**Replacement stator unit for a slim spindle motor**

**Who and why**
- Repairers of woodworking machines replace burnt-out spindle motors. They want a housing with a wound stator, and will move over the old rotor, bearings, end shields and fan.
- New motors will use the same unit.

**Volume and cost**
- 3,000 a year
- Works cost up to €150 each, tooling up to €80,000

**Performance**
- 0.37 kW continuous at 8,000 to 9,000 rpm
- Three-phase converter: 165 V, 300 Hz, up to 5 A per line
- Some machines supply 285 V; the fitter must be able to change over with hand tools
- Air of −20 to 80 °C; full load up to 40 °C, within insulation class B (130 °C)
- IP54 once the end shields are on
- 200 N cutting force, sideways at the drive-end shield

**Space and mass**
- Fits a gap 70 mm wide up to 100 mm above the mounting face; above that, the cable may leave to one side
- 140 mm high at most, gland included
- 2.5 kg at most

**Must fit**
- Rotor: 31.5 mm across, 90 mm long, its middle 2 mm toward the drive end from mid-length
- End shields: seats 106 mm apart, recesses 99 mm H7 for a 3 mm spigot; four M4 tie rods on 42 × 80 mm about the shaft
- Room for coil ends in each end shield: 62 mm across, 23 mm deep from its seat
- Fan air passes lengthwise through the end shields, above and below the shaft
- Machine: four M6 screws on 80 × 24 mm, shaft 51 mm above the mounting face
- Supply cable: 5 to 10 mm, M16 × 1.5 gland (EN 60423), 22 mm across corners

---

## What the numbers ask for

At 300 Hz a four-pole field turns at 120 × 300 / 4 = 9,000 rpm. With 5% slip the shaft runs at about 8,540 rpm, inside the range. Rated torque is 370 W / 894 rad/s = 0.41 N·m; I estimate 2.2 N·m at pull-out.

The 200 N side force acts 51 mm above the foot. If the housing tips about one row of screws, and one screw of the other row takes everything, it pulls 200 × 51 / 24 = 425 N. That is light work for an M6.

Heat is harder. I estimate 100 W of losses, and they must reach the fan air above and below the shaft.

## Getting 57 mm of iron and its cooling into a 70 mm gap

The rotor fixes the core's length and bore. Teeth, slots and yoke bring the core to 57 mm across.

| Choice | Option | Verdict |
|---|---|---|
| Body | Round, ribbed all round | 57 + 2 × 3 wall + 2 × 4.5 rib = 72 mm: too wide |
| | Flat-sided extrusion with two ducts | Leads and core pin cross a duct, so each needs a separate sealed tube |
| | **Flat-sided casting with two ducts** | 63 mm wide; the crossings are cast in |
| Terminals | Box on the side | 63 + 21 = 84 mm: too wide |
| | Box on top, gland upright | 126 mm plus about 25 mm of gland: too high |
| | **Box on top, gland to the side** | Gland stays above the 100 mm line |
| Core fixing | Cold press fit | About 25 kN pushed through a bonded stack |
| | **Shrink fit, shoulder and pin** | Slides in without force |

The side walls are 3 mm thick at the shaft's height. Above and below, a 5 mm tube wall carries three ribs per duct, which add about a third to the tube's cooling face.

Aluminium follows from the mass limit. The body holds about 0.28 litre of metal: 0.75 kg in aluminium, 2.0 kg in grey iron. Iron would bring the unit to about 3.4 kg.

## Turns, teeth and copper

The core has 24 slots with 36 conductors each, so each phase has 144 turns in series. Flux per pole is 165 / (4.44 × 300 × 144 × 0.966) = 0.89 mWb. Half of it passes through the 3.5 mm yoke at about 1.4 T. The 1.8 mm teeth peak at about 1.5 T.

The wire is 0.67 mm. At 4.1 A in delta each phase carries 2.37 A, or 6.7 A/mm². Copper fills about 0.42 of the slot, which still lets coils be drawn in by machine. The 1.5 mm slot mouth passes two wires side by side.

Twelve coils in one layer need no insulation between layers in the slot. Where coil groups overlap at the ends, paper leaves part the phases.

## Holding the core, hot and cold

The core is 57.09 mm in a 57 mm seat. At 180 °C the housing grows by about 0.2 mm, so the stator slides in with 0.1 mm to spare. It enters from the rear and stops at a shoulder. The shoulder's 55.5 mm bore lets the 55 mm coil-end sleeve through.

At room temperature the tightest fit, 0.10 mm, puts about 70,000 × 0.10 / 57 = 123 MPa into the side walls; at −20 °C it is about 150 MPa. Heat-treated A356 yields at about 165 MPa, so before release bending must be added to the sum, and the fit eased if it fails. Aluminium outgrows steel when hot: the loosest fit, 0.06 mm, is used up about 110 K above room temperature. A 4 mm spring pin, 2 mm into the yoke, then holds the core. Pull-out torque loads it with only 2.2 / 0.0285 = 77 N.

Walls of uneven stiffness pull the bore oval, by an estimated 0.07 to 0.09 mm. The air gap is only 0.25 mm. The 32 mm rotor bore is therefore ground after shrinking, true to the spigots.

## Two voltages on six studs

Both ends of every phase come out to studs on a 13 mm grid. Three links across the rows give delta for 165 V. Two of them laid along one row give star, and 285 / 1.73 again puts 165 V on each phase.

The leads rise through a boss cast across the upper duct, inside a silicone bush. The board sits in a pocket 3 mm deep, which leaves 3.8 mm between stud tips and cover.

Two cover screws stand at opposite corners. The third corner holds the cover's earth bond, and leads pass round the board in the fourth. Threads inside the seal are blind. The foot and cover holes, outside it, open into the ducts.

## How 3,000 a year get made

| Pieces | Material | Process | What it asks |
|---|---|---|---|
| Housing | Aluminium A356 | Sand-cast, heat-treated, milled, turned | 1° draft, fillets, 2 mm stock |
| Core | M270-35A, 0.35 mm | Stamped, bonded, ground | Teeth wider than the sheet is thick |
| Liners, wedges | Polyester film | Die-cut, folded hot | One thickness, round folds |
| Separators | Aramid paper | Die-cut, folded hot | One thickness |
| Winding | Enamelled copper | Wound on formers, drawn in, varnished | Open slot mouths |
| Sleeves | Phenolic paper | Rolled, cured | Plain tubes, one notched for the leads |
| Binding tapes | Glass cloth | Wrapped | Room inside the sleeves |
| Bush | Silicone | Pressed | Even wall |
| Board | Phenolic | Pressed round the studs | Draft |
| Studs | Brass C260 | Cold-headed, rolled | Foot and knurl |
| Links | Brass C260 | Stamped | Round ends |
| Cover | Aluminium A380 | Die-cast | 8° walls, cored holes |
| Gasket | NBR, 40 Shore A | Die-cut | Simple outline |
| Nameplate | Aluminium 1050 | Laser-cut | Flat |

Bosses cross the upper duct and stand in the lower one, so steel cores could not be drawn out lengthwise; sand cores can be broken out. Sand patterns also spare the tooling budget. It goes instead to the core's stamping die: 257 sheets a motor is about 771,000 a year, too many to laser-cut within the unit cost.

Screws, nuts, washers, pins, rivets, sleeving, labels and the entry plug are catalogue parts.

## Order of assembly

1. Line the slots, draw in coils and wedges, and fit the separators.
2. Solder and sleeve the leads, tape the coil ends, fit the sleeves, varnish and cure.
3. Push the bush into the housing and heat the housing. Feed the leads up the bush and slide in the stator; a groove in the rear bore gives the leads room.
4. When cold, drill for the core pin, drive it, and grind the rotor bore.
5. Fit board, lugs, links and earth screw, then gasket, bond, cover, plug and nameplate.

## Check against the brief

- **Power, current:** to be tested. The winding is rated at 4.1 A against 5 A.
- **Speed:** 8,540 rpm by design; to be tested with the rotor.
- **285 V changeover:** met, by moving the links with a screwdriver and spanners for the gland and the 7 mm nuts; each phase again gets 165 V.
- **Class B at 40 °C:** to be tested. In air of 80 °C I expect no margin, and no thermal sensor is fitted. Full load is asked only up to 40 °C, so for each voltage the nameplate, still blank in the model, must give a second, lower current for hotter air, to which the fitter sets the converter; in star it is the delta figure divided by 1.73. Both figures come from the same test, and no unit is released without them.
- **IP54:** to be tested. With two screws the gasket is squeezed by an estimated 28% at their corners but only 12% at the others.
- **200 N:** met. A foot screw sees 425 N at most, on 12.5 mm of thread. The force acts 56 mm from mid-length, so at the drive end each 3.5 mm side wall of the lower duct carries 200 / 106 × (1 + 6 × 56 / 106) / 2 = 3.9 N/mm. That bends it with (3.9 × 19 / 2) / (3.5² / 6) = 18 MPa; A356 stands about 60 MPa in fatigue.
- **Width:** met, 63 mm of 70. **Height:** met, of 140 mm it takes 126 mm over the cover and about 130 mm over a gland 25 mm long, which points 8° upward.
- **Mass:** met, 2.2 kg of 2.5.
- **Rotor, fan air, foot:** met, with a 0.25 mm air gap, ducts above and below the shaft, and M6 holes on 80 × 24 mm, 51 mm below it. **End shields:** seats and coil ends fit, spigots aren't proven. They are turned to 98.99 mm because the shrink fit should add 0.01; more could jam them, so the growth must be measured and the size corrected before release. Coil ends reach 20.3 mm past the front seat and 16.3 mm past the rear one, and are 55 mm across. **Gland:** it clears the housing top by only 0.3 mm. Tolerances of cover and gasket can use that up, so the cover must be made taller and its entry raised.
- **Cost:** not costed; unit and tooling must be priced against €150 and €80,000 before release. The sand-cast body, stamped core and machine-drawn coils serve it.

Trade-offs I accept: a burnt stator is replaced with its housing. The coil ends are unguarded until the end shields are on. The bush stops about 2 mm short of the bore on the core side, where the leads rely on their own insulation. Metal edges could chafe them through there and put voltage on the housing. That is a miss, not a trade-off: before release the leads must get a common glass-fabric sleeve, pushed down through the bush to the coil end once the stator is in, as the groove is too shallow for it. Its size has to be worked out and tried: the leads are 3.5 mm across and the bush's bore is 5.7 mm, but the core's end stands only 2 mm from the bush's middle, so the sleeve must give way there without jamming or fraying. The model still lacks this sleeve.

design.py (build123d, millimetres) builds the pieces and their assembly, and ends with product, the parts list, where each made piece names the folder of its shop programs. Its other words: bodies: what moves as one, the first standing still; joins: how the copies of a body hold; after: joints that move first; order: each copy with the way it comes from, and how far; stands: false if it is held, hung or bolted down; mounted: what a wall, door or bench holds; along: threaded on before the wire is fixed; part_of: the larger machine; in_place: wound, tied or threaded where it sits; yearly: how many are made in a year; spec: the ratings, loads, sizes and flows of such a product; harnesses: wires and cables with their ends, holds and runs, cut to length; tolerances: datums, sizes and fits that matter, by piece.

FILE: design.py
"""Wound stator housing of a slim spindle motor: 0.37 kW, 165 V delta, 4.1 A, 300 Hz, four poles."""
from math import copysign, cos, radians, sin, sqrt, tan

from build123d import *


# Housing: x along the motor's axis, origin in the middle of the bore
LENGTH, WIDTH, HEIGHT, AXIS_H = 106, 63, 104, 51
TOP = HEIGHT - AXIS_H
TOP_R, DRAFT = 2, 1
STOCK = 2  # on faces that are machined
SPIGOT_SWELL = 0.01  # what the core's shrink fit adds
SPIGOT_D, SPIGOT_L = 99 - SPIGOT_SWELL, 3  # h7, centres the end shields
END = LENGTH / 2 + SPIGOT_L
FRONT_BORE, LEAD_IN = 55.5, 0.3
BORE, PILOT_L, RELIEF_L = 57, 3, 2  # H6 core seat, from a taper at the rear to a relieved shoulder in front
CAST_BORE = FRONT_BORE - 2 * STOCK
TUBE_R, DUCT_R, DUCT_W, DUCT_FILLET = 33.5, 45, 56, 2
DUCT_SHOULDER = 37
ROD_Y, ROD_Z, ROD_R = 21, 40, 3  # corner grooves; they clear the end shields' M4 tie rods
RIB_YS, RIB_L, RIB_T, RIB_H, RIB_NOSE, RIB_EDGE = (-14.5, 0, 14.5), 111, 3.2, 4.5, 2.5, 1.2
PINS, PIN_D = [(13, -24.5), (5.5, 21)], 4  # flush pins fill the two holes that locate the housing on the shrinking fixture
PIN_L, PIN_DEPTH, PIN_HOLE = 6, 7, PIN_D - 0.02
FOOT_HOLES = [(x, y) for x in (-40, 40) for y in (-12, 12)]  # M6
FOOT_THREAD, FOOT_BOSS_D = 12.5, 12
M6, M4, M3 = 6, 4, 3
WALL_HOLE_DEPTH = 14.5  # foot and cover screws lie outside the seal, and go through into the ducts
BOARD_DEPTH, BOND_DEPTH, EARTH_DEPTH = 5, 6, 7  # threads inside the seal are blind

# Terminal cover and gasket; for wiring, the cover slides up the supply cable in its loosened gland
BOX_X, BOX, BOX_H, BOX_TAPER, BOX_R, BOX_EDGE = -24, 58, 20.5, 8, 3.5, 1
BOX_WALL, BOSS_R, CORE_DRAFT, CORED_DS = 2.5, 4.5, 2, (5.9, 4.1)
PAD_L, PAD_W, PAD_H, PAD_R, PAD_RIM = 34, 9.5, 0.3, 2.5, 1  # raised frame of the badge
SCREW_OFFSET, SCREW_HEAD = 21.5, 7.5
SCREW_L, SCREW_CLEAR, SCREW_RIM = 30, 4.5, 0.25
SINK_D = SCREW_HEAD + 2 * SCREW_RIM
COVER_HOLES = [(SCREW_OFFSET, -SCREW_OFFSET), (-SCREW_OFFSET, SCREW_OFFSET)]
DRIVE_SLOT, SCREW_TURNS = 1, (95, 45)
ENTRY_M, ENTRY_PITCH, ENTRY_Z, ENTRY_L = 16, 1.5, BOX_H / 2, 5  # EN 60423 entry, for a gland that clamps 5 to 10
BOND_AT, BOND_Z, BOND_R = (SCREW_OFFSET, SCREW_OFFSET), 9, 3  # boss for the earth bond
ENTRY_PAD, PLUG_D, PLUG_H, PLUG_EDGE = 22, 18, 2.5, 2
GASKET_T, GASKET_SQUEEZE = 1.2, 0.25  # soft, 40 Shore A, so that it also seals at the two corners without a screw
GASKET_IN, GASKET_EAR, GASKET_R = 25.8, 16, 4.5
GASKET_WINDOW = [(s * x, s * y) for s in (1, -1) for x, y in
                 ((GASKET_EAR, -GASKET_IN), (GASKET_EAR, -GASKET_EAR), (GASKET_IN, -GASKET_EAR), (GASKET_IN, GASKET_IN))]
COVER_Z = HEIGHT + GASKET_T - GASKET_SQUEEZE
ENTRY = Pos(0, BOX / 2 - ENTRY_Z * tan(radians(BOX_TAPER)), ENTRY_Z) * Rot(BOX_TAPER - 90, 0, 0)

# Terminals: the board is sunk in a pocket, and stands back from the entry to leave room for the supply's lugs
BOARD_X, BOARD_Y, BOARD_L, BOARD_W, BOARD_T, BOARD_R = -25, -7, 38, 25, 5, 6
POCKET_L, POCKET_W, POCKET_R, POCKET_H = BOARD_L + 1, BOARD_W + 1, BOARD_R + 0.5, 3
BOARD_Z = HEIGHT - POCKET_H
PITCH, POST_D, POST_H, BOARD_HOLE, BOARD_SINK, BOARD_GRIP = 13, 10.5, 1.5, 3.4, 7.4, 1.5
STUDS = dict(zip(("U1", "V1", "W1", "W2", "U2", "V2"), [(i * PITCH, j * PITCH / 2) for j in (1, -1) for i in (-1, 0, 1)]))
BOARD_HOLES = [(-PITCH / 2, 0), (PITCH / 2, 0)]
STUD_Z, STUD_L, STUD_BODY_D, STUD_BODY_L, STUD_FOOT_D, STUD_FOOT_L = 2.6, 15.5, 6.5, 4.4, 7, 1
STUD_NECK_D, STUD_THREAD_L = 3.55, 10.4  # rolled M4; two pitches stand out with a supply lug on
LINK_W, LINK_T, LINK_HOLE = 8, 0.76, 4.4
LUG_T, NUT_AF, THIN_NUT_T, NUT_T = 0.8, 7, 2, 3.2
WASHERS, WASHER_T, WAVE_T = {M3: (7, 3.2), M4: (9, 4.3)}, 0.8, 0.5
PAN_SCREWS = {M3: (5.6, 2.4, 6), M4: (8, 3.1, 8)}  # head, its height, length
LUG_Z = BOARD_Z + STUD_Z + STUD_BODY_L
LINK_Z = LUG_Z + LUG_T + WAVE_T + THIN_NUT_T
LOCK_Z = LINK_Z + LINK_T + WASHER_T
EARTH_AT, LEAD_AT, LEAD_HOLE = (-11, 18), (-45, 10.5), 7.5
CHANNEL_W, CHANNEL_H, EXIT_TURN = 11, 2, 22.5  # the leads leave the stator this far round from the top

# Nameplate and stock labels
PLATE_X, PLATE_L, PLATE_W, PLATE_T = 38.5, 55, 28, 0.76
RIVET_YS, RIVET_HEAD, RIVET_HEAD_H = (-24, 24), 3.7, 1.3
RIVET_D, RIVET_L, RIVET_CLEAR, RIVET_DEPTH = 2, 5, 2.3, 5.5
LABEL_XS, LABEL_Z, LABEL_L, LABEL_W, LABEL_T, LABEL_R = (6.5, 2.5), 27.5, 94, 26, 0.1, 2.5

# Holes in the housing's top: diameter, depth, places
RIVETS = [(PLATE_X, y) for y in RIVET_YS]
COVER_SCREWS = [(BOX_X + x, y) for x, y in COVER_HOLES]
BOARD_SCREWS, BOND_SCREW = [(BOARD_X + x, BOARD_Y + y) for x, y in BOARD_HOLES], (BOX_X + BOND_AT[0], BOND_AT[1])
CORE_PIN_AT, CORE_PIN_D, CORE_PIN_WALL, CORE_PIN_L = (PLATE_X, 0), 4, 0.8, 26  # locks the core; the nameplate keeps it in
CORE_PIN_Z = BORE / 2 - 2  # its tip, in the yoke over a tooth
TOP_HOLES = [(M4, WALL_HOLE_DEPTH, COVER_SCREWS), (M4, EARTH_DEPTH, [EARTH_AT]), (M3, BOND_DEPTH, [BOND_SCREW]),
             (M3, POCKET_H + BOARD_DEPTH, BOARD_SCREWS), (PIN_HOLE, PIN_DEPTH, PINS), (RIVET_D, RIVET_DEPTH, RIVETS),
             (LEAD_HOLE, TOP, [LEAD_AT]), (CORE_PIN_D, TOP, [CORE_PIN_AT])]

# Bosses cast in the ducts: diameter, distance of their end from the axis (0: right across the duct), places
UPPER_BOSSES = [(14, 0, [LEAD_AT]), (10, 0, [CORE_PIN_AT]), (9, 41.5, BOARD_SCREWS)]
LOWER_BOSSES = [(FOOT_BOSS_D, AXIS_H - FOOT_THREAD, FOOT_HOLES)]

# Stator: z along the motor's axis, origin in the middle of the core
CORE_D, CORE_BORE, CORE_L, SHEET = BORE + 0.09, 32, 90, 0.35  # 0.06 to 0.1 tight; takes a rotor of 31.5
SLOTS, TOOTH, SLOT_IN, SLOT_OUT, SLOT_R, MOUTH = 24, 1.8, 16.6, 25, 0.9, 1.5  # teeth and yoke carry 1.4 T under load
LINER_T, LINER_L = 0.15, CORE_L + 4
WEDGE_T, WEDGE_LEG, WEDGE_R = 0.19, 3, 0.5
TURNS, WIRE = 36, 0.67  # conductors in a slot
VOLTS, AMPS, HERTZ, WATTS = 165, 4.1, 300, 370
PHASE_AMPS = round(AMPS / sqrt(3), 2)
SLEEVE_D, INNER_SLEEVE_D, SLEEVE_T, SLEEVE_END = 55, 34.5, 0.75, 70.5
STATOR_X = 2  # the core sits this far toward the drive end
SHOULDER_X = STATOR_X + CORE_L / 2
TAPE_Z, TAPE_W, TAPE_T, VARNISH = 53, 15, 0.2, 0.05
HEAD_IN, HEAD_OUT = INNER_SLEEVE_D / 2 + VARNISH, SLEEVE_D / 2 - SLEEVE_T - VARNISH - TAPE_T
HEAD_START, HEAD_END, TIP = LINER_L / 2 + 0.5, 69, 71
GROUPS, ARCH_R, ARCH_Y = 6, 50, -2  # coil groups that overlap round each end
STRANDS, STRAND_H = 6, 0.15  # a ridge for each two wires
JOINT_D, JOINT_WALL = 3, 0.5  # sleeving over each joint of coil and lead
JOINT_R, JOINT_Z = HEAD_OUT - JOINT_D / 2, TAPE_Z + TAPE_W / 2
JOINTS = dict(zip(("U1", "V1", "W1", "U2", "V2", "W2"), range(-150, 180, 360 // GROUPS)))  # degrees from the lead exit
NECK_R = HEAD_OUT - JOINT_D  # the leads lie round this neck of the end winding, between core and tape
SEP_X, SEP_T, SEP_R = INNER_SLEEVE_D / 2, 0.3, 0.5  # phase separators
SEP_H, SEP_NECK = TIP - HEAD_START, -15.5  # they reach to the root of the coils, and are notched at the neck
FLAP = [(18.3, -19.5), (21.5, -15.5), (22, -5), (19.5, 6), (18.3, 6), (18.3, 0)]  # outline of a separator's folded tip
ENDS = [Rot(0, 0, 0), Rot(0, 180, 0)]
EXIT_Z, EXIT_D = STATOR_X - LEAD_AT[0], 12  # where the leads pass the rear sleeve
BUSH_D, BUSH_BORE, BUSH_L = LEAD_HOLE + 0.2, 5.7, TOP - BORE / 2  # the six leads, 3.5 across, pass freely
COLLAR_D, COLLAR_H, BUSH_NOSE = 9.5, 1.2, 0.4

ON_BASE = (Align.CENTER, Align.CENTER, Align.MIN)
HANGING = (Align.CENTER, Align.CENTER, Align.MAX)


def drafted(width, bottom, top):
    """A section that is widest at axis height, where the mould parts."""
    side = [(width / 2 - abs(z) * tan(radians(DRAFT)), z) for z in (bottom, 0, top)]
    return side + [(-y, z) for y, z in reversed(side)]


def duct(bosses):
    """The air in a duct, round its three ribs and its bosses."""
    with BuildPart() as air:
        with BuildSketch(Plane.YZ) as section:
            Circle(DUCT_R)
            Rectangle(DUCT_W, 2 * DUCT_SHOULDER)
            with Locations((-ROD_Y, DUCT_SHOULDER), (ROD_Y, DUCT_SHOULDER)):
                SlotCenterToCenter(2 * (ROD_Z - DUCT_SHOULDER), 2 * ROD_R, rotation=90)
            Polygon(*drafted(DUCT_W, -1, TOP), align=None, mode=Mode.INTERSECT)
            Circle(TUBE_R, mode=Mode.SUBTRACT)
            fillet(section.vertices().group_by(Axis.Y)[0], DUCT_FILLET)
        extrude(amount=END + 2 * STOCK, both=True)
        for y in RIB_YS:
            with BuildPart(mode=Mode.PRIVATE) as rib:
                with BuildSketch(Plane.XZ.offset(-y)):
                    with Locations((0, sqrt(TUBE_R**2 - y**2) + RIB_H)):
                        RectangleRounded(RIB_L, 2.5 * RIB_H, RIB_NOSE, align=(Align.CENTER, Align.MAX))
                extrude(amount=RIB_T / 2, both=True)
                fillet(rib.faces().filter_by(Axis.Y).edges(), RIB_EDGE)
            add(rib.part, mode=Mode.SUBTRACT)
        floor = max(air.faces(), key=lambda face: len(face.inner_wires()))
        fillet(floor.inner_wires().edges(), RIB_EDGE)
        for d, z, places in bosses:
            with BuildSketch(Plane.XY.offset(z)):
                with Locations(places):
                    Circle(d / 2)
            extrude(amount=TOP - z, taper=-CORE_DRAFT if z else 0, mode=Mode.SUBTRACT)
            fillet(air.edges(Select.NEW).filter_by_position(Axis.Z, ROD_Z, TOP), RIB_EDGE if z else DUCT_FILLET)
    return air.part


def ducts():
    return duct(UPPER_BOSSES), duct(LOWER_BOSSES).rotate(Axis.X, 180)


def lead_channel():
    """The leads are fed up the bush first, and are drawn along this groove as the stator slides in."""
    with BuildPart() as channel:
        with BuildSketch(Plane.YZ.offset(LEAD_AT[0])):
            with Locations((0, BORE / 2 + CHANNEL_H)):
                RectangleRounded(CHANNEL_W, CHANNEL_W, CHANNEL_H, align=(Align.CENTER, Align.MAX))
        extrude(amount=-END - STOCK - LEAD_AT[0])
    return channel.part.rotate(Axis.X, -EXIT_TURN)


def housing_casting():
    """The body as cast, with stock on foot, top, ends and bore."""
    cored = [*ducts(), lead_channel()]
    with BuildPart() as casting:
        with BuildSketch(Plane.YZ):
            Polygon(*drafted(WIDTH, -AXIS_H - STOCK, TOP + STOCK), align=None)
            Circle(CAST_BORE / 2, mode=Mode.SUBTRACT)
        extrude(amount=END + STOCK, both=True)
        add(cored, mode=Mode.SUBTRACT)
    return casting.part


def make_housing():
    casting = housing_casting()
    with BuildPart() as housing:
        add(casting)
        split(bisect_by=Plane.XY.offset(-AXIS_H))
        split(bisect_by=Plane.XY.offset(TOP), keep=Keep.BOTTOM)
        fillet(housing.edges().filter_by(Axis.X).group_by(Axis.Z)[-1], TOP_R)
        with BuildSketch(Plane.XZ):  # bore, end faces, spigots and shoulders
            seat, front = BORE / 2, FRONT_BORE / 2
            bore = [(-END, seat + LEAD_IN), (PILOT_L - END, seat), (SHOULDER_X - RELIEF_L, seat),
                    (SHOULDER_X - RELIEF_L / 2, seat + LEAD_IN), (SHOULDER_X, seat + LEAD_IN), (SHOULDER_X, front),
                    (END - LEAD_IN, front), (END, front + LEAD_IN)]
            end = [(END, SPIGOT_D / 2 - LEAD_IN), (END - LEAD_IN, SPIGOT_D / 2), (LENGTH / 2, SPIGOT_D / 2), (LENGTH / 2, HEIGHT)]
            Polygon(*bore, *end, *[(-x, r) for x, r in reversed(end)], align=None)
        revolve(axis=Axis.X, mode=Mode.INTERSECT)
        with BuildSketch(Plane.XY.offset(TOP)):
            with Locations((BOARD_X, BOARD_Y)):
                RectangleRounded(POCKET_L, POCKET_W, POCKET_R)
        extrude(amount=-POCKET_H, mode=Mode.SUBTRACT)
        with Locations([Pos(x, y, -AXIS_H) * Rot(X=180) for x, y in FOOT_HOLES]):
            Hole(M6 / 2, WALL_HOLE_DEPTH)
        for d, depth, places in TOP_HOLES:
            with Locations([(x, y, TOP) for x, y in places]):
                Hole(d / 2, depth)
    return housing.part


def slot_width(r, inset):
    half = radians(180 / SLOTS)
    return 2 * r * tan(half) - (TOOTH + 2 * inset) / cos(half)


def slot(inset, start, corner=0):
    """A slot between parallel teeth, from radius start outward, inset from its walls; corner rounds its narrow end."""
    flank = [(r, slot_width(r, inset) / 2) for r in (SLOT_OUT - inset, start)]
    with BuildSketch() as section:
        Polygon(*flank, *[(r, -y) for r, y in reversed(flank)], align=None)
        fillet(section.vertices().group_by(Axis.X)[-1], SLOT_R - inset)
        if corner:
            fillet(section.vertices().group_by(Axis.X)[0], corner)
    return section.sketch


SLOT, LINED_SLOT = slot(0, SLOT_IN), slot(LINER_T, SLOT_IN)
WEDGE_OUTSIDE, WEDGE_INSIDE = slot(LINER_T, SLOT_IN, WEDGE_R), slot(LINER_T + WEDGE_T, SLOT_IN + WEDGE_T, WEDGE_R - WEDGE_T)
SLOT_PLACES = PolarLocations(0, SLOTS, 180 / SLOTS).locations
JOINT_PLACES = [Rot(Z=-EXIT_TURN - turn) * Pos(0, JOINT_R, -JOINT_Z) for turn in JOINTS.values()]


def core_stack(stock=0):
    """Laminated stack with parallel teeth and half-closed slots; stock is what grinding takes off."""
    with BuildPart() as core:
        with BuildSketch():
            Circle(CORE_D / 2 + stock)
            Circle(CORE_BORE / 2 - stock, mode=Mode.SUBTRACT)
            with Locations(SLOT_PLACES):
                add(SLOT, mode=Mode.SUBTRACT)
                with Locations((CORE_BORE / 2, 0)):
                    Rectangle(TOOTH, MOUTH, mode=Mode.SUBTRACT)
        extrude(amount=CORE_L / 2, both=True)
    return core.part


def make_stator_core():
    stack = core_stack()
    with BuildPart() as core:
        add(stack)
        with Locations(Plane((0, CORE_D / 2, CORE_PIN_AT[0] - STATOR_X), z_dir=(0, 1, 0))):
            Hole(CORE_PIN_D / 2, CORE_D / 2 - CORE_PIN_Z)
    return core.part


def make_slot_liner():
    with BuildPart() as liner:
        with BuildSketch():
            add(SLOT)
            add(LINED_SLOT, mode=Mode.SUBTRACT)
        extrude(amount=LINER_L / 2, both=True)
    return liner.part


def wedge_section():
    """A U of film that caps the coil; its legs spring against the liner's and lap them."""
    with BuildSketch() as section:
        add(WEDGE_OUTSIDE)
        add(WEDGE_INSIDE, mode=Mode.SUBTRACT)
        split(bisect_by=Plane.YZ.offset(SLOT_IN + WEDGE_LEG), keep=Keep.BOTTOM)
    return section.sketch


def make_slot_wedge():
    section = wedge_section()
    with BuildPart() as wedge:
        extrude(section, LINER_L / 2, both=True)
    return wedge.part


def coil_crown():
    """The wires of one coil group, where they arch over the tip of the end winding."""
    strand = (HEAD_OUT - HEAD_IN - 2 * SEP_T) / STRANDS
    with BuildPart() as crown:
        with BuildSketch(Plane.XZ.offset(-ARCH_Y)):
            with BuildLine():
                tops = [(HEAD_IN + SEP_T + i * strand, TIP - STRAND_H) for i in range(STRANDS + 1)]
                for a, b in zip(tops, tops[1:]):
                    SagittaArc(a, b, STRAND_H)
                Polyline(tops[-1], (tops[-1][0], HEAD_START), (tops[0][0], HEAD_START), tops[0])
            make_face()
        revolve(axis=Axis((0, ARCH_Y, TIP - ARCH_R), (1, 0, 0)))
        with Locations((0, 0, HEAD_END)):
            Cylinder(HEAD_OUT - SEP_T / 2, TIP, align=ON_BASE, mode=Mode.INTERSECT)
        split(bisect_by=Plane.YZ.rotated((0, 0, 360 / GROUPS)).offset(SEP_X), keep=Keep.BOTTOM)
    return crown.part


def make_winding():
    """All three phases: twelve coils in one layer, their ends formed to rings between the sleeves."""
    crown, wedge = coil_crown(), wedge_section()
    with BuildPart() as head:
        with BuildSketch(Plane.XZ):
            Polygon((HEAD_IN, HEAD_START), (NECK_R, HEAD_START), (NECK_R, TAPE_Z), (HEAD_OUT, TAPE_Z),
                    (HEAD_OUT, HEAD_END), (HEAD_IN, HEAD_END), align=None)
        revolve()
        with BuildSketch(Plane.XY.offset(TIP)):
            with PolarLocations(SEP_X, GROUPS):
                Rectangle(SEP_T, HEAD_OUT, align=(Align.MIN, Align.MAX))
                Rectangle(WIRE, sqrt(2 * WIRE * SEP_X), align=Align.MAX)  # too narrow for a wire, between separator and inner sleeve
        extrude(amount=-SEP_H, mode=Mode.SUBTRACT)
        with PolarLocations(0, GROUPS):
            add(crown)
    with BuildPart() as winding:
        with BuildSketch():
            with Locations(SLOT_PLACES):
                add(WEDGE_OUTSIDE)
                add(wedge, mode=Mode.SUBTRACT)
        extrude(amount=HEAD_START, both=True)
        with Locations(ENDS):
            add(head.part)
        with BuildSketch(*JOINT_PLACES):  # beds of the joint sleeves
            with Locations((0, JOINT_D / 2)):
                SlotCenterToCenter(JOINT_D, JOINT_D, rotation=90)
        extrude(amount=TAPE_W / 2, both=True, mode=Mode.SUBTRACT)
        with Locations(JOINT_PLACES):  # the phases' tails
            Cylinder(WIRE / 2, TAPE_W / 2, align=HANGING)
    return winding.part


def make_phase_separator():
    """A leaf between two coil groups, its flap folded over the outer one."""
    with BuildPart() as leaf:
        with BuildSketch(Plane.XZ):
            with BuildLine():
                x, z = SEP_X + SEP_T / 2, TIP + SEP_T / 2
                FilletPolyline((x, TIP - SEP_H), (x, z), (HEAD_OUT, z), radius=SEP_R + SEP_T / 2)
            trace(line_width=SEP_T)
        extrude(amount=HEAD_OUT, both=True)
        with BuildSketch():
            Polygon((SEP_X, FLAP[0][1]), *FLAP, (SEP_X, FLAP[-1][1]), align=None)
        extrude(amount=2 * TIP, mode=Mode.INTERSECT)
        with Locations((SEP_X, SEP_NECK, TAPE_Z)):
            Box(SEP_H, SEP_H, SEP_H, align=(Align.CENTER, Align.MAX, Align.MAX), mode=Mode.SUBTRACT)
    return leaf.part


def tube(d, wall, start, end):
    with BuildPart() as ring:
        with BuildSketch(Plane.XY.offset(start)):
            Circle(d / 2)
            Circle(d / 2 - wall, mode=Mode.SUBTRACT)
        extrude(amount=end - start)
    return ring.part


def make_joint_sleeve():
    return tube(JOINT_D, JOINT_WALL, -TAPE_W / 2, TAPE_W / 2)


def make_binding_tape():
    return tube(2 * (HEAD_OUT + TAPE_T), TAPE_T, TAPE_Z, TAPE_Z + TAPE_W)


def make_inner_sleeve():
    return tube(INNER_SLEEVE_D, SLEEVE_T, HEAD_START, SLEEVE_END)


def make_front_sleeve():
    return tube(SLEEVE_D, SLEEVE_T, CORE_L / 2, SLEEVE_END)


def make_rear_sleeve():
    plain = make_front_sleeve()
    with BuildPart() as sleeve:
        add(plain)
        with Locations(Plane((0, SLEEVE_D / 2, EXIT_Z), z_dir=(0, 1, 0))):
            Hole(EXIT_D / 2, EXIT_D)
    return sleeve.part


def make_lead_bush():
    with BuildPart() as bush:
        Cylinder(COLLAR_D / 2, COLLAR_H, align=ON_BASE)
        Cylinder(BUSH_D / 2, BUSH_L, align=HANGING)
        chamfer(bush.edges().sort_by(Axis.Z)[0], BUSH_NOSE)
        Hole(BUSH_BORE / 2)
    return bush.part


def cover_casting():
    """The cap as cast: two cored screw bosses, a boss for the earth bond, and a thick place for the cable entry."""
    depth = BOX_H - BOX_WALL
    with BuildPart() as cap:
        Box(BOX, BOX, BOX_H, align=ON_BASE)
        draft(cap.faces().filter_by(Plane.XY, reverse=True), Plane.XY, BOX_TAPER)
        fillet(cap.edges().filter_by(Plane.XY, reverse=True), BOX_R)
        fillet(cap.edges().group_by(Axis.Z)[-1], BOX_EDGE)
        with BuildSketch(Plane.XY.offset(BOX_H)):
            RectangleRounded(PAD_W, PAD_L, PAD_R)
            offset(amount=-PAD_RIM, mode=Mode.SUBTRACT)
        extrude(amount=PAD_H)
        with BuildPart(mode=Mode.SUBTRACT) as room:
            Box(BOX - 2 * BOX_WALL, BOX - 2 * BOX_WALL, depth, align=ON_BASE)
            draft(room.faces().filter_by(Plane.XY, reverse=True), Plane.XY, BOX_TAPER)
            for (x, y), z, r in [*[(at, 0, BOSS_R) for at in COVER_HOLES], (BOND_AT, BOND_Z, BOND_R)]:
                with BuildSketch(Plane.XY.offset(z)):
                    with Locations((x + copysign(r, x), y + copysign(r, y))):
                        RectangleRounded(4 * r, 4 * r, r)
                extrude(amount=BOX_H, taper=-CORE_DRAFT, mode=Mode.SUBTRACT)
            with BuildSketch():
                with Locations((0, BOX / 2)):
                    RectangleRounded(ENTRY_PAD, 2 * ENTRY_L, BOX_EDGE)
            extrude(amount=BOX_H, taper=-BOX_TAPER, mode=Mode.SUBTRACT)
            fillet(room.edges().filter_by_position(Axis.Z, 1, BOX_H), BOX_EDGE)
        with Locations(COVER_HOLES):
            Cone(CORED_DS[0] / 2, CORED_DS[1] / 2, BOX_H, align=ON_BASE, mode=Mode.SUBTRACT)
    return cap.part


def make_terminal_cover():
    casting = cover_casting()
    with BuildPart() as cover:
        add(casting)
        with Locations([(x, y, BOX_H) for x, y in COVER_HOLES]):
            CounterSinkHole(SCREW_CLEAR / 2, SINK_D / 2, counter_sink_angle=90)
        with Locations(ENTRY):
            Hole(ENTRY_M / 2, 2 * ENTRY_L)
        with Locations(Pos(*BOND_AT, BOND_Z) * Rot(X=180)):
            Hole(M3 / 2, BOND_DEPTH)
    return cover.part


def make_gasket():
    with BuildPart() as gasket:
        with BuildSketch():
            RectangleRounded(BOX, BOX, BOX_R)
            with BuildSketch(mode=Mode.SUBTRACT) as window:
                Polygon(*GASKET_WINDOW, align=None)
                fillet(window.vertices(), GASKET_R)
            with Locations(COVER_HOLES):
                Circle(SCREW_CLEAR / 2, mode=Mode.SUBTRACT)
        extrude(amount=GASKET_T)
    return gasket.part


def make_terminal_stud():
    """Moulded in: the foot holds it down, the knurled body keeps it from turning and carries the lug."""
    with BuildPart() as stud:
        Cylinder(STUD_FOOT_D / 2, STUD_FOOT_L, align=ON_BASE)
        Cylinder(STUD_BODY_D / 2, STUD_BODY_L, align=ON_BASE)  # the knurl is drawn plain
        Cylinder(STUD_NECK_D / 2, STUD_L, align=ON_BASE)
        with Locations((0, 0, STUD_L)):
            Cylinder(M4 / 2, STUD_THREAD_L, align=HANGING)
    return stud.part


def board_moulding():
    with BuildPart() as board:
        with BuildSketch():
            RectangleRounded(BOARD_L, BOARD_W, BOARD_R)
        extrude(amount=BOARD_T, taper=CORE_DRAFT)
        with BuildSketch(Plane.XY.offset(BOARD_T)):
            with Locations(*STUDS.values()):
                Circle(POST_D / 2)
        extrude(amount=POST_H, taper=CORE_DRAFT)
        with BuildSketch(Plane.XY.offset(BOARD_GRIP)):
            with Locations(BOARD_HOLES):
                Circle(BOARD_SINK / 2)
        extrude(amount=BOARD_T - BOARD_GRIP, taper=-CORE_DRAFT, mode=Mode.SUBTRACT)
        with Locations(BOARD_HOLES):
            Hole(BOARD_HOLE / 2)
    return board.part


def make_terminal_board():
    moulding, stud = board_moulding(), make_terminal_stud()
    with BuildPart() as board:
        add(moulding)
        with Locations([(x, y, STUD_Z) for x, y in STUDS.values()]):
            add(stud, mode=Mode.SUBTRACT)
    return board.part


def make_link():
    with BuildPart() as link:
        with BuildSketch():
            SlotCenterToCenter(PITCH, LINK_W, rotation=90)
            with GridLocations(0, PITCH, 1, 2):
                Circle(LINK_HOLE / 2, mode=Mode.SUBTRACT)
        extrude(amount=LINK_T)
    return link.part


def make_nameplate():
    with BuildPart() as plate:
        with BuildSketch():
            Rectangle(PLATE_W, PLATE_L)
            with Locations([(0, y) for y in RIVET_YS]):
                Circle(RIVET_CLEAR / 2, mode=Mode.SUBTRACT)
        extrude(amount=PLATE_T)
    return plate.part


def make_label():
    with BuildPart() as label:
        with BuildSketch():
            RectangleRounded(LABEL_L, LABEL_W, LABEL_R)
        extrude(amount=LABEL_T)
    return label.part


def make_cover_screw():
    """DIN 963 M4 x 30; origin on top of the head."""
    with BuildPart() as screw:
        Cylinder(SCREW_HEAD / 2, SCREW_RIM, align=HANGING)
        with Locations((0, 0, -SCREW_RIM)):
            Cone(M4 / 2, SCREW_HEAD / 2, (SCREW_HEAD - M4) / 2, align=HANGING)
        Cylinder(M4 / 2, SCREW_L, align=HANGING)
        Box(SCREW_HEAD, DRIVE_SLOT, DRIVE_SLOT, align=HANGING, mode=Mode.SUBTRACT)
    return screw.part


def make_pan_screw(d):
    """ISO 7045."""
    across, high, length = PAN_SCREWS[d]
    with BuildPart() as screw:
        Cylinder(across / 2, high, align=ON_BASE)
        fillet(screw.edges().sort_by(Axis.Z)[-1], high / 2)
        Cylinder(d / 2, length, align=HANGING)
    return screw.part


def make_nut(thick):
    """ISO 4032 or ISO 4035, M4."""
    with BuildPart() as nut:
        with BuildSketch():
            RegularPolygon(NUT_AF / 2, 6, major_radius=False)
            Circle(M4 / 2, mode=Mode.SUBTRACT)
        extrude(amount=thick)
    return nut.part


def make_washer(d, thick):
    outside, bore = WASHERS[d]
    return tube(outside, (outside - bore) / 2, 0, thick)


def make_rivet():
    """ISO 8746 round-head grooved pin."""
    with BuildPart() as rivet:
        with BuildSketch(Plane.XZ):
            Ellipse(RIVET_HEAD / 2, RIVET_HEAD_H)
            Rectangle(RIVET_HEAD, RIVET_HEAD, align=Align.MIN, mode=Mode.INTERSECT)
        revolve()
        Cylinder(RIVET_D / 2, RIVET_L, align=HANGING)
    return rivet.part


def make_pin():
    """ISO 2338."""
    with BuildPart() as pin:
        Cylinder(PIN_D / 2, PIN_L, align=ON_BASE)
    return pin.part


def make_core_pin():
    """ISO 8752 spring pin, its slot closed by the hole."""
    return tube(CORE_PIN_D, CORE_PIN_WALL, 0, CORE_PIN_L)


def make_entry_plug():
    with BuildPart() as plug:
        Cylinder(PLUG_D / 2, PLUG_H, align=ON_BASE)
        chamfer(plug.edges().sort_by(Axis.Z)[-1], PLUG_EDGE)
        Cylinder(ENTRY_M / 2, ENTRY_L, align=HANGING)
        with Locations((0, 0, PLUG_H)):
            Box(ENTRY_M - 2, 1.5 * DRIVE_SLOT, PLUG_H, align=HANGING, mode=Mode.SUBTRACT)
    return plug.part


def on_studs(z):
    return [Pos(BOARD_X + x, BOARD_Y + y, z) for x, y in STUDS.values()]


if __name__ == "__main__":
    stator = Pos(STATOR_X, 0, AXIS_H) * Plane.YZ.location
    ends = [stator * end for end in ENDS]
    box = Pos(BOX_X, 0, COVER_Z)
    bonds = [Pos(*BOND_SCREW, HEIGHT), box * Pos(*BOND_AT, BOND_Z) * Rot(X=180)]
    side = Pos(0, -WIDTH / 2, AXIS_H) * Rot(90 - DRAFT, 0, 0)
    liner, wedge, separator = make_slot_liner(), make_slot_wedge(), make_phase_separator()
    stud, spring = make_terminal_stud(), make_washer(M4, WAVE_T)  # wave washers are clamped flat
    seats = [Pos(x, y, BOARD_Z + BOARD_GRIP) for x, y in BOARD_SCREWS]
    assembly = Compound(children=[
        Pos(0, 0, AXIS_H) * make_housing(),  # Housing-1
        *[Pos(x, y, HEIGHT - PIN_L) * make_pin() for x, y in PINS],  # Flush pin
        stator * make_stator_core(),  # Stator core-1
        Pos(*CORE_PIN_AT, AXIS_H + CORE_PIN_Z) * make_core_pin(),  # Core pin-1
        *[stator * at * liner for at in SLOT_PLACES],  # Slot liner
        *[stator * at * wedge for at in SLOT_PLACES],  # Slot wedge
        stator * make_winding(),  # Winding-1
        *[end * at * separator for end in ends for at in PolarLocations(0, GROUPS)],  # Phase separator
        *[stator * at * make_joint_sleeve() for at in JOINT_PLACES],  # Joint sleeve
        *[end * make_binding_tape() for end in ends],  # Binding tape
        *[end * make_inner_sleeve() for end in ends],  # Inner sleeve
        ends[0] * make_front_sleeve(),  # Front sleeve-1
        ends[1] * Rot(Z=EXIT_TURN) * make_rear_sleeve(),  # Rear sleeve-1
        Pos(*LEAD_AT, HEIGHT) * make_lead_bush(),  # Lead bush-1
        Pos(BOARD_X, BOARD_Y, BOARD_Z) * make_terminal_board(),  # Terminal board-1
        *[at * stud for at in on_studs(BOARD_Z + STUD_Z)],  # Terminal stud
        *[at * make_washer(M3, WAVE_T) for at in seats],  # Board lock washer
        *[at * Pos(Z=WAVE_T) * make_pan_screw(M3) for at in seats],  # Board screw
        *[at * spring for z in (LUG_Z + LUG_T, LOCK_Z) for at in on_studs(z)],  # Terminal washer
        *[at * make_nut(THIN_NUT_T) for at in on_studs(LINK_Z - THIN_NUT_T)],  # Terminal nut
        *[at * make_washer(M4, WASHER_T) for at in on_studs(LINK_Z + LINK_T)],  # Link washer
        *[at * make_nut(NUT_T) for at in on_studs(LOCK_Z + WAVE_T)],  # Link nut
        *[Pos(BOARD_X + i * PITCH, BOARD_Y, LINK_Z) * make_link() for i in (-1, 0, 1)],  # Link
        *[Pos(*EARTH_AT, HEIGHT + i * WASHER_T) * make_washer(M4, WASHER_T) for i in range(2)],  # Earth washer
        Pos(*EARTH_AT, HEIGHT + 2 * WASHER_T) * spring,  # Earth lock washer-1
        Pos(*EARTH_AT, HEIGHT + 2 * WASHER_T + WAVE_T) * make_pan_screw(M4),  # Earth screw-1
        *[at * Pos(Z=LUG_T) * make_washer(M3, WAVE_T) for at in bonds],  # Bond lock washer
        *[at * Pos(Z=LUG_T + WAVE_T) * make_pan_screw(M3) for at in bonds],  # Bond screw
        Pos(BOX_X, 0, HEIGHT) * make_gasket(),  # Gasket-1
        box * make_terminal_cover(),  # Terminal cover-1
        *[box * Pos(*at, BOX_H) * Rot(Z=a) * make_cover_screw() for at, a in zip(COVER_HOLES, SCREW_TURNS)],  # Cover screw
        box * ENTRY * make_entry_plug(),  # Entry plug-1
        Pos(PLATE_X, 0, HEIGHT) * make_nameplate(),  # Nameplate-1
        *[Pos(x, y, HEIGHT + PLATE_T) * make_rivet() for x, y in RIVETS],  # Drive rivet
        *[side * Pos(x, LABEL_Z, i * LABEL_T) * make_label() for i, x in enumerate(LABEL_XS)],  # Stock label
    ])


def copies(name, last, first=1):
    return [f"{name}-{i}" for i in range(first, last + 1)]


def put(names, way=(0, 0, 1), travel=40):
    return {"put": names, "from": way, "travel": travel}


def on_head(turn, z=(HEAD_START + TAPE_Z) / 2):
    """A place of the leads on the rear end winding, so many degrees round from their exit."""
    return [STATOR_X - z, JOINT_R * sin(radians(EXIT_TURN + turn)), AXIS_H + JOINT_R * cos(radians(EXIT_TURN + turn))]


def neck_run(name, turn):
    """A lead is led round the neck, from its joint to the tie beside the exit."""
    way = [on_head(copysign(a, turn)) for a in range(abs(turn) - 3, 20, -20)]
    return [f"tail {name}", NECK_LENGTHS[abs(turn)], *way, f"tie {name[1]}"]


GREEN, BROWN, CREAM = "#41632f paint", "#3f1c12 plastic", "#c4ad7c plastic"
FRONT, REAR, UP, DOWN = (1, 0, 0), (-1, 0, 0), (0, 0, 1), (0, 0, -1)
LEAD_COLOURS, LEAD_TIES = {"U": "black", "V": "brown", "W": "grey"}, {"1": -15, "2": 15}
NECK_LENGTHS, ROUND_BOARD = {30: 14, 90: 41, 150: 66}, [[-46, -6, LUG_Z + 4], [-45, -20, LUG_Z + 2]]
# Each lead in the box: its length, the way its lug points, and where it is led
LEADS = {"U1": (19, 80, [[-39, 14, LUG_Z + 3]]), "V1": (24, 105, [[-35, 15, LUG_Z - 1]]), "W1": (31, 135, [[-30, 12, LUG_Z - 2]]),
         "U2": (52, 225, ROUND_BOARD), "V2": (64, 225, [*ROUND_BOARD, [-30, -24, LUG_Z - 1]]), "W2": (21, 135, [])}
LINERS, WEDGES, SEPARATORS = copies("Slot liner", SLOTS), copies("Slot wedge", SLOTS), copies("Phase separator", 2 * GROUPS)
VARNISHED = [*LINERS, *WEDGES, *SEPARATORS, *copies("Joint sleeve", 6), *copies("Binding tape", 2), *copies("Inner sleeve", 2)]

product = {
    "name": "Spindle motor housing with wound stator",
    "yearly": 3000,
    "stands": False, "mounted": ["Housing-1"], "part_of": "high-frequency spindle motor",
    "pieces": {
        # Besides ducts and bore, the turned ends and the seats of the earth lugs stay bare
        "Housing": {"folder": "housing", "material": "aluminium A356", "finish": GREEN, "inside": "aluminium"},
        "Stator core": {"folder": "stator_core", "material": "electrical steel M270-35A", "finish": "steel"},
        "Slot liner": {"folder": "slot_liner", "material": "polyester film", "finish": "white plastic"},
        "Slot wedge": {"folder": "slot_wedge", "material": "polyester film", "finish": "white plastic"},
        "Winding": {"folder": "winding", "material": "copper winding", "finish": "copper"},
        "Phase separator": {"folder": "phase_separator", "material": "aramid paper", "finish": CREAM},
        # The tape is glass cloth and the sleeves are rolled phenolic paper
        "Binding tape": {"folder": "binding_tape", "material": "insulation winding", "finish": CREAM},
        "Inner sleeve": {"folder": "inner_sleeve", "material": "insulation winding", "finish": BROWN},
        "Front sleeve": {"folder": "front_sleeve", "material": "insulation winding", "finish": BROWN},
        "Rear sleeve": {"folder": "rear_sleeve", "material": "insulation winding", "finish": BROWN},
        "Lead bush": {"folder": "lead_bush", "material": "silicone", "finish": "black rubber"},
        "Terminal board": {"folder": "terminal_board", "material": "bakelite", "finish": "#6b2a1e plastic"},
        "Terminal stud": {"folder": "terminal_stud", "material": "brass C260", "finish": "brass"},
        "Link": {"folder": "link", "material": "brass C260", "finish": "brass"},
        "Gasket": {"folder": "gasket", "material": "rubber NBR", "finish": "black rubber"},
        "Terminal cover": {"folder": "terminal_cover", "material": "aluminium A380", "finish": GREEN},
        "Nameplate": {"folder": "nameplate", "material": "aluminium 1050-H14", "finish": "aluminium"},
        # Cover screws and flush pins come unpainted; their ends are painted over once fitted
        "Cover screw": {"bought": "slotted countersunk screw DIN 963 M4x30, zinc plated, thread lock patch DIN 267-28",
                        "material": "steel", "finish": GREEN, "grams": 2.6,
                        "threads": [{"male": True, "d": M4, "pitch": 0.7, "from": [0, 0, -8], "to": [0, 0, -SCREW_L]}]},
        "Entry plug": {"bought": "slotted blanking plug M16x1.5 x 5, IP54", "material": "brass", "finish": "brass", "grams": 11,
                       "threads": [{"male": True, "d": ENTRY_M, "pitch": ENTRY_PITCH, "from": [0, 0, 0], "to": [0, 0, -ENTRY_L]}]},
        "Drive rivet": {"bought": "round-head grooved pin ISO 8746 2x5", "material": "stainless steel", "finish": "steel", "grams": 0.2},
        "Stock label": {"bought": "self-adhesive paper label 94 x 26", "material": "paper", "finish": "#b0a682 paint", "grams": 0.2},
        "Flush pin": {"bought": "ISO2338 4x6", "finish": GREEN},
        "Core pin": {"bought": "slotted spring pin ISO 8752 4x26", "material": "spring steel", "finish": "blackened steel", "grams": 1.6},
        "Joint sleeve": {"bought": "varnished glass fabric sleeving IEC 60684, 2 x 0.5 x 15, 4 kV", "material": "fabric",
                         "finish": CREAM, "grams": 0.1},
        "Board lock washer": {"bought": "DIN137 M3"},
        "Board screw": {"bought": "ISO7045 M3x6"},
        "Terminal washer": {"bought": "DIN137 M4"},
        "Terminal nut": {"bought": "ISO4035 M4", "material": "brass", "finish": "brass"},
        "Link washer": {"bought": "ISO7089 M4", "material": "brass", "finish": "brass"},
        "Link nut": {"bought": "ISO4032 M4", "material": "brass", "finish": "brass"},
        "Earth washer": {"bought": "ISO7089 M4"},
        "Earth lock washer": {"bought": "DIN137 M4"},
        "Earth screw": {"bought": "ISO7045 M4x8"},
        "Bond lock washer": {"bought": "DIN137 M3"},
        "Bond screw": {"bought": "ISO7045 M3x6"},
    },
    "bodies": {"frame": ["Housing-1"]},
    "joins": [
        ["Stator core-1", "Housing-1", "press"],  # shrunk in against the shoulder with the housing at 180 C
        # Core, winding and insulation are bonded by one trickle of varnish once the sleeves are on
        *[[name, "Stator core-1", "glue"] for name in LINERS],
        *[[name, "Winding-1", "glue"] for name in VARNISHED],
        ["Front sleeve-1", "Binding tape-1", "glue"], ["Rear sleeve-1", "Binding tape-2", "glue"],
        *[["Terminal board-1", name, "overmould"] for name in copies("Terminal stud", 6)],
        *[[name, "Housing-1", "press"] for name in (*copies("Drive rivet", 2), *copies("Flush pin", 2), "Core pin-1", "Lead bush-1")],
        ["Stock label-1", "Housing-1", "glue"], ["Stock label-2", "Stock label-1", "glue"],
    ],
    "order": [
        {"group": "stator", "steps": [
            {"put": ["Stator core-1"]},
            put(LINERS, FRONT, 100),
            # The coils are wound on formers; one stroke of the inserter draws them and their wedges in together
            put(WEDGES, FRONT, 100), {"put": ["Winding-1"], "in_place": "wound"},
            put(SEPARATORS[:GROUPS], FRONT), put(SEPARATORS[GROUPS:], REAR),  # the coil ends are formed after this
            {"put": copies("Joint sleeve", 6), "in_place": "threaded"},  # along the leads, over the soldered joints
            {"put": copies("Binding tape", 2), "in_place": "wound"},
            put(["Inner sleeve-1", "Front sleeve-1"], FRONT), put(["Inner sleeve-2", "Rear sleeve-1"], REAR)]},
        {"put": ["Housing-1"]},
        put(["Lead bush-1"]),
        put(["@stator"], REAR, 140),  # on a mandrel keyed in a slot mouth; the leads are cut to length afterwards
        put(["Core pin-1"]),  # the core is drilled for it now, through the housing's hole
        put(copies("Flush pin", 2)),
        # The rotor bore is sized last: ground now, true to the spigots, with the coil ends masked, then washed and dried
        {"group": "board", "steps": [{"put": copies("Terminal stud", 6)}, put(["Terminal board-1"])]},  # in the mould
        put(["@board"]),
        put(copies("Board lock washer", 2)), put(copies("Board screw", 2)),
        put(copies("Terminal washer", 6)), put(copies("Terminal nut", 6)), put(copies("Link", 3)),
        put(copies("Link washer", 6)), put(copies("Terminal washer", 12, 7)), put(copies("Link nut", 6)),
        put(["Earth washer-1"]), put(["Earth washer-2"]), put(["Earth lock washer-1"]), put(["Earth screw-1"]),
        put(["Gasket-1"]), put(["Bond lock washer-1"]), put(["Bond screw-1"]),
        {"group": "cover", "steps": [{"put": ["Terminal cover-1"]}, put(["Bond lock washer-2"], DOWN), put(["Bond screw-2"], DOWN)]},
        put(["@cover"]), put(copies("Cover screw", 2)),
        put(["Entry plug-1"], Plane(ENTRY).z_dir),
        put(["Nameplate-1"]), put(copies("Drive rivet", 2)),
        put(["Stock label-1"], (0, -1, 0)), put(["Stock label-2"], (0, -1, 0)),
    ],
    "harnesses": [{
        "name": "Winding leads", "after": "Board screw-2",
        "ends": {**{name: {"on": f"Terminal stud-{i}", "by": "ring M4", "at": [BOARD_X + x, BOARD_Y + y, LUG_Z],
                           "out": Vector(FRONT).rotate(Axis.Z, LEADS[name][1]), "row": UP, "fitted_in_place": True}
                    for i, (name, (x, y)) in enumerate(STUDS.items(), 1)},
                 **{f"tail {name}": {"on": "Winding-1", "by": "solder", "at": on_head(turn, JOINT_Z), "out": FRONT, "after": "Winding-1"}
                    for name, turn in JOINTS.items()}},
        "holds": {"bush": {"at": [*LEAD_AT, HEIGHT - 2], "along": UP}, "exit": {"at": [*LEAD_AT, HEIGHT - BUSH_L + 3], "along": UP},
                  **{f"tie {side}": {"by": "tape", "on": "Winding-1", "at": on_head(turn), "after": "Joint sleeve-1",
                                     "along": Vector(0, 1, 0).rotate(Axis.X, -EXIT_TURN - turn)} for side, turn in LEAD_TIES.items()}},
        "runs": [["bush", BUSH_L - 5, "exit"], *[["bush", length, *way, name] for name, (length, _, way) in LEADS.items()],
                 *[["exit", 14, f"tie {side}"] for side in LEAD_TIES], *[neck_run(name, turn) for name, turn in JOINTS.items()]],
        "wires": [[name, f"tail {name}.1", f"{name}.1", f"AWG22 PTFE 600 V {LEAD_COLOURS[name[0]]}", PHASE_AMPS] for name in LEADS],
    }, {
        "name": "Cover earth bond", "after": "Gasket-1",
        "ends": {"housing": {"on": "Housing-1", "by": "ring M3", "at": [*BOND_SCREW, HEIGHT], "out": (0, -1, 0), "row": UP},
                 "cover": {"on": "Terminal cover-1", "by": "ring M3", "at": [*BOND_SCREW, COVER_Z + BOND_Z], "out": (0, -1, 0), "row": DOWN}},
        "runs": [["housing", 55, "cover"]],
        "wires": [["PE", "housing.1", "cover.1", "AWG18 PTFE green-yellow"]],
    }],
    "tolerances": {
        "Housing": {"general": "ISO 2768-mK", "datums": [[0, 0, -AXIS_H], [0, BORE / 2, 0], [LENGTH / 2, 0, TOP - 1]],
                    "features": [{"at": [0, BORE / 2, 0], "size": "H6", "ra": 1.6},
                                 *[{"at": [x, 0, SPIGOT_D / 2], "size": "h7", "position": 0.03} for x in (1 - END, END - 1)]]},
        # The rotor bore's size and position hold in the housing, and count from the spigots
        "Stator core": {"datums": [[CORE_D / 2, 0, 0]],
                        "features": [{"at": [CORE_D / 2, 0, 0], "size": "js5"}, {"at": [CORE_BORE / 2, 0, 0], "size": "H7", "position": 0.02}]},
        "together": [["Housing", "Stator core"]]},
    # Watts, rpm and IP are those of the whole motor; its end shields guard the coil ends, its converter fuses it
    "spec": {"volts": VOLTS, "watts": WATTS, "ip": 54, "rpm": 8540, "celsius": [-20, 80], "size": [143, 63, 126], "grams": 2200,
             "mates": [["Housing-1", "M6"], ["Terminal cover-1", "M16x1.5"]],
             "loads": [{"on": "Housing-1", "newtons": 200, "way": [0, 1, 0], "at": [END, 0, AXIS_H]}]},
}
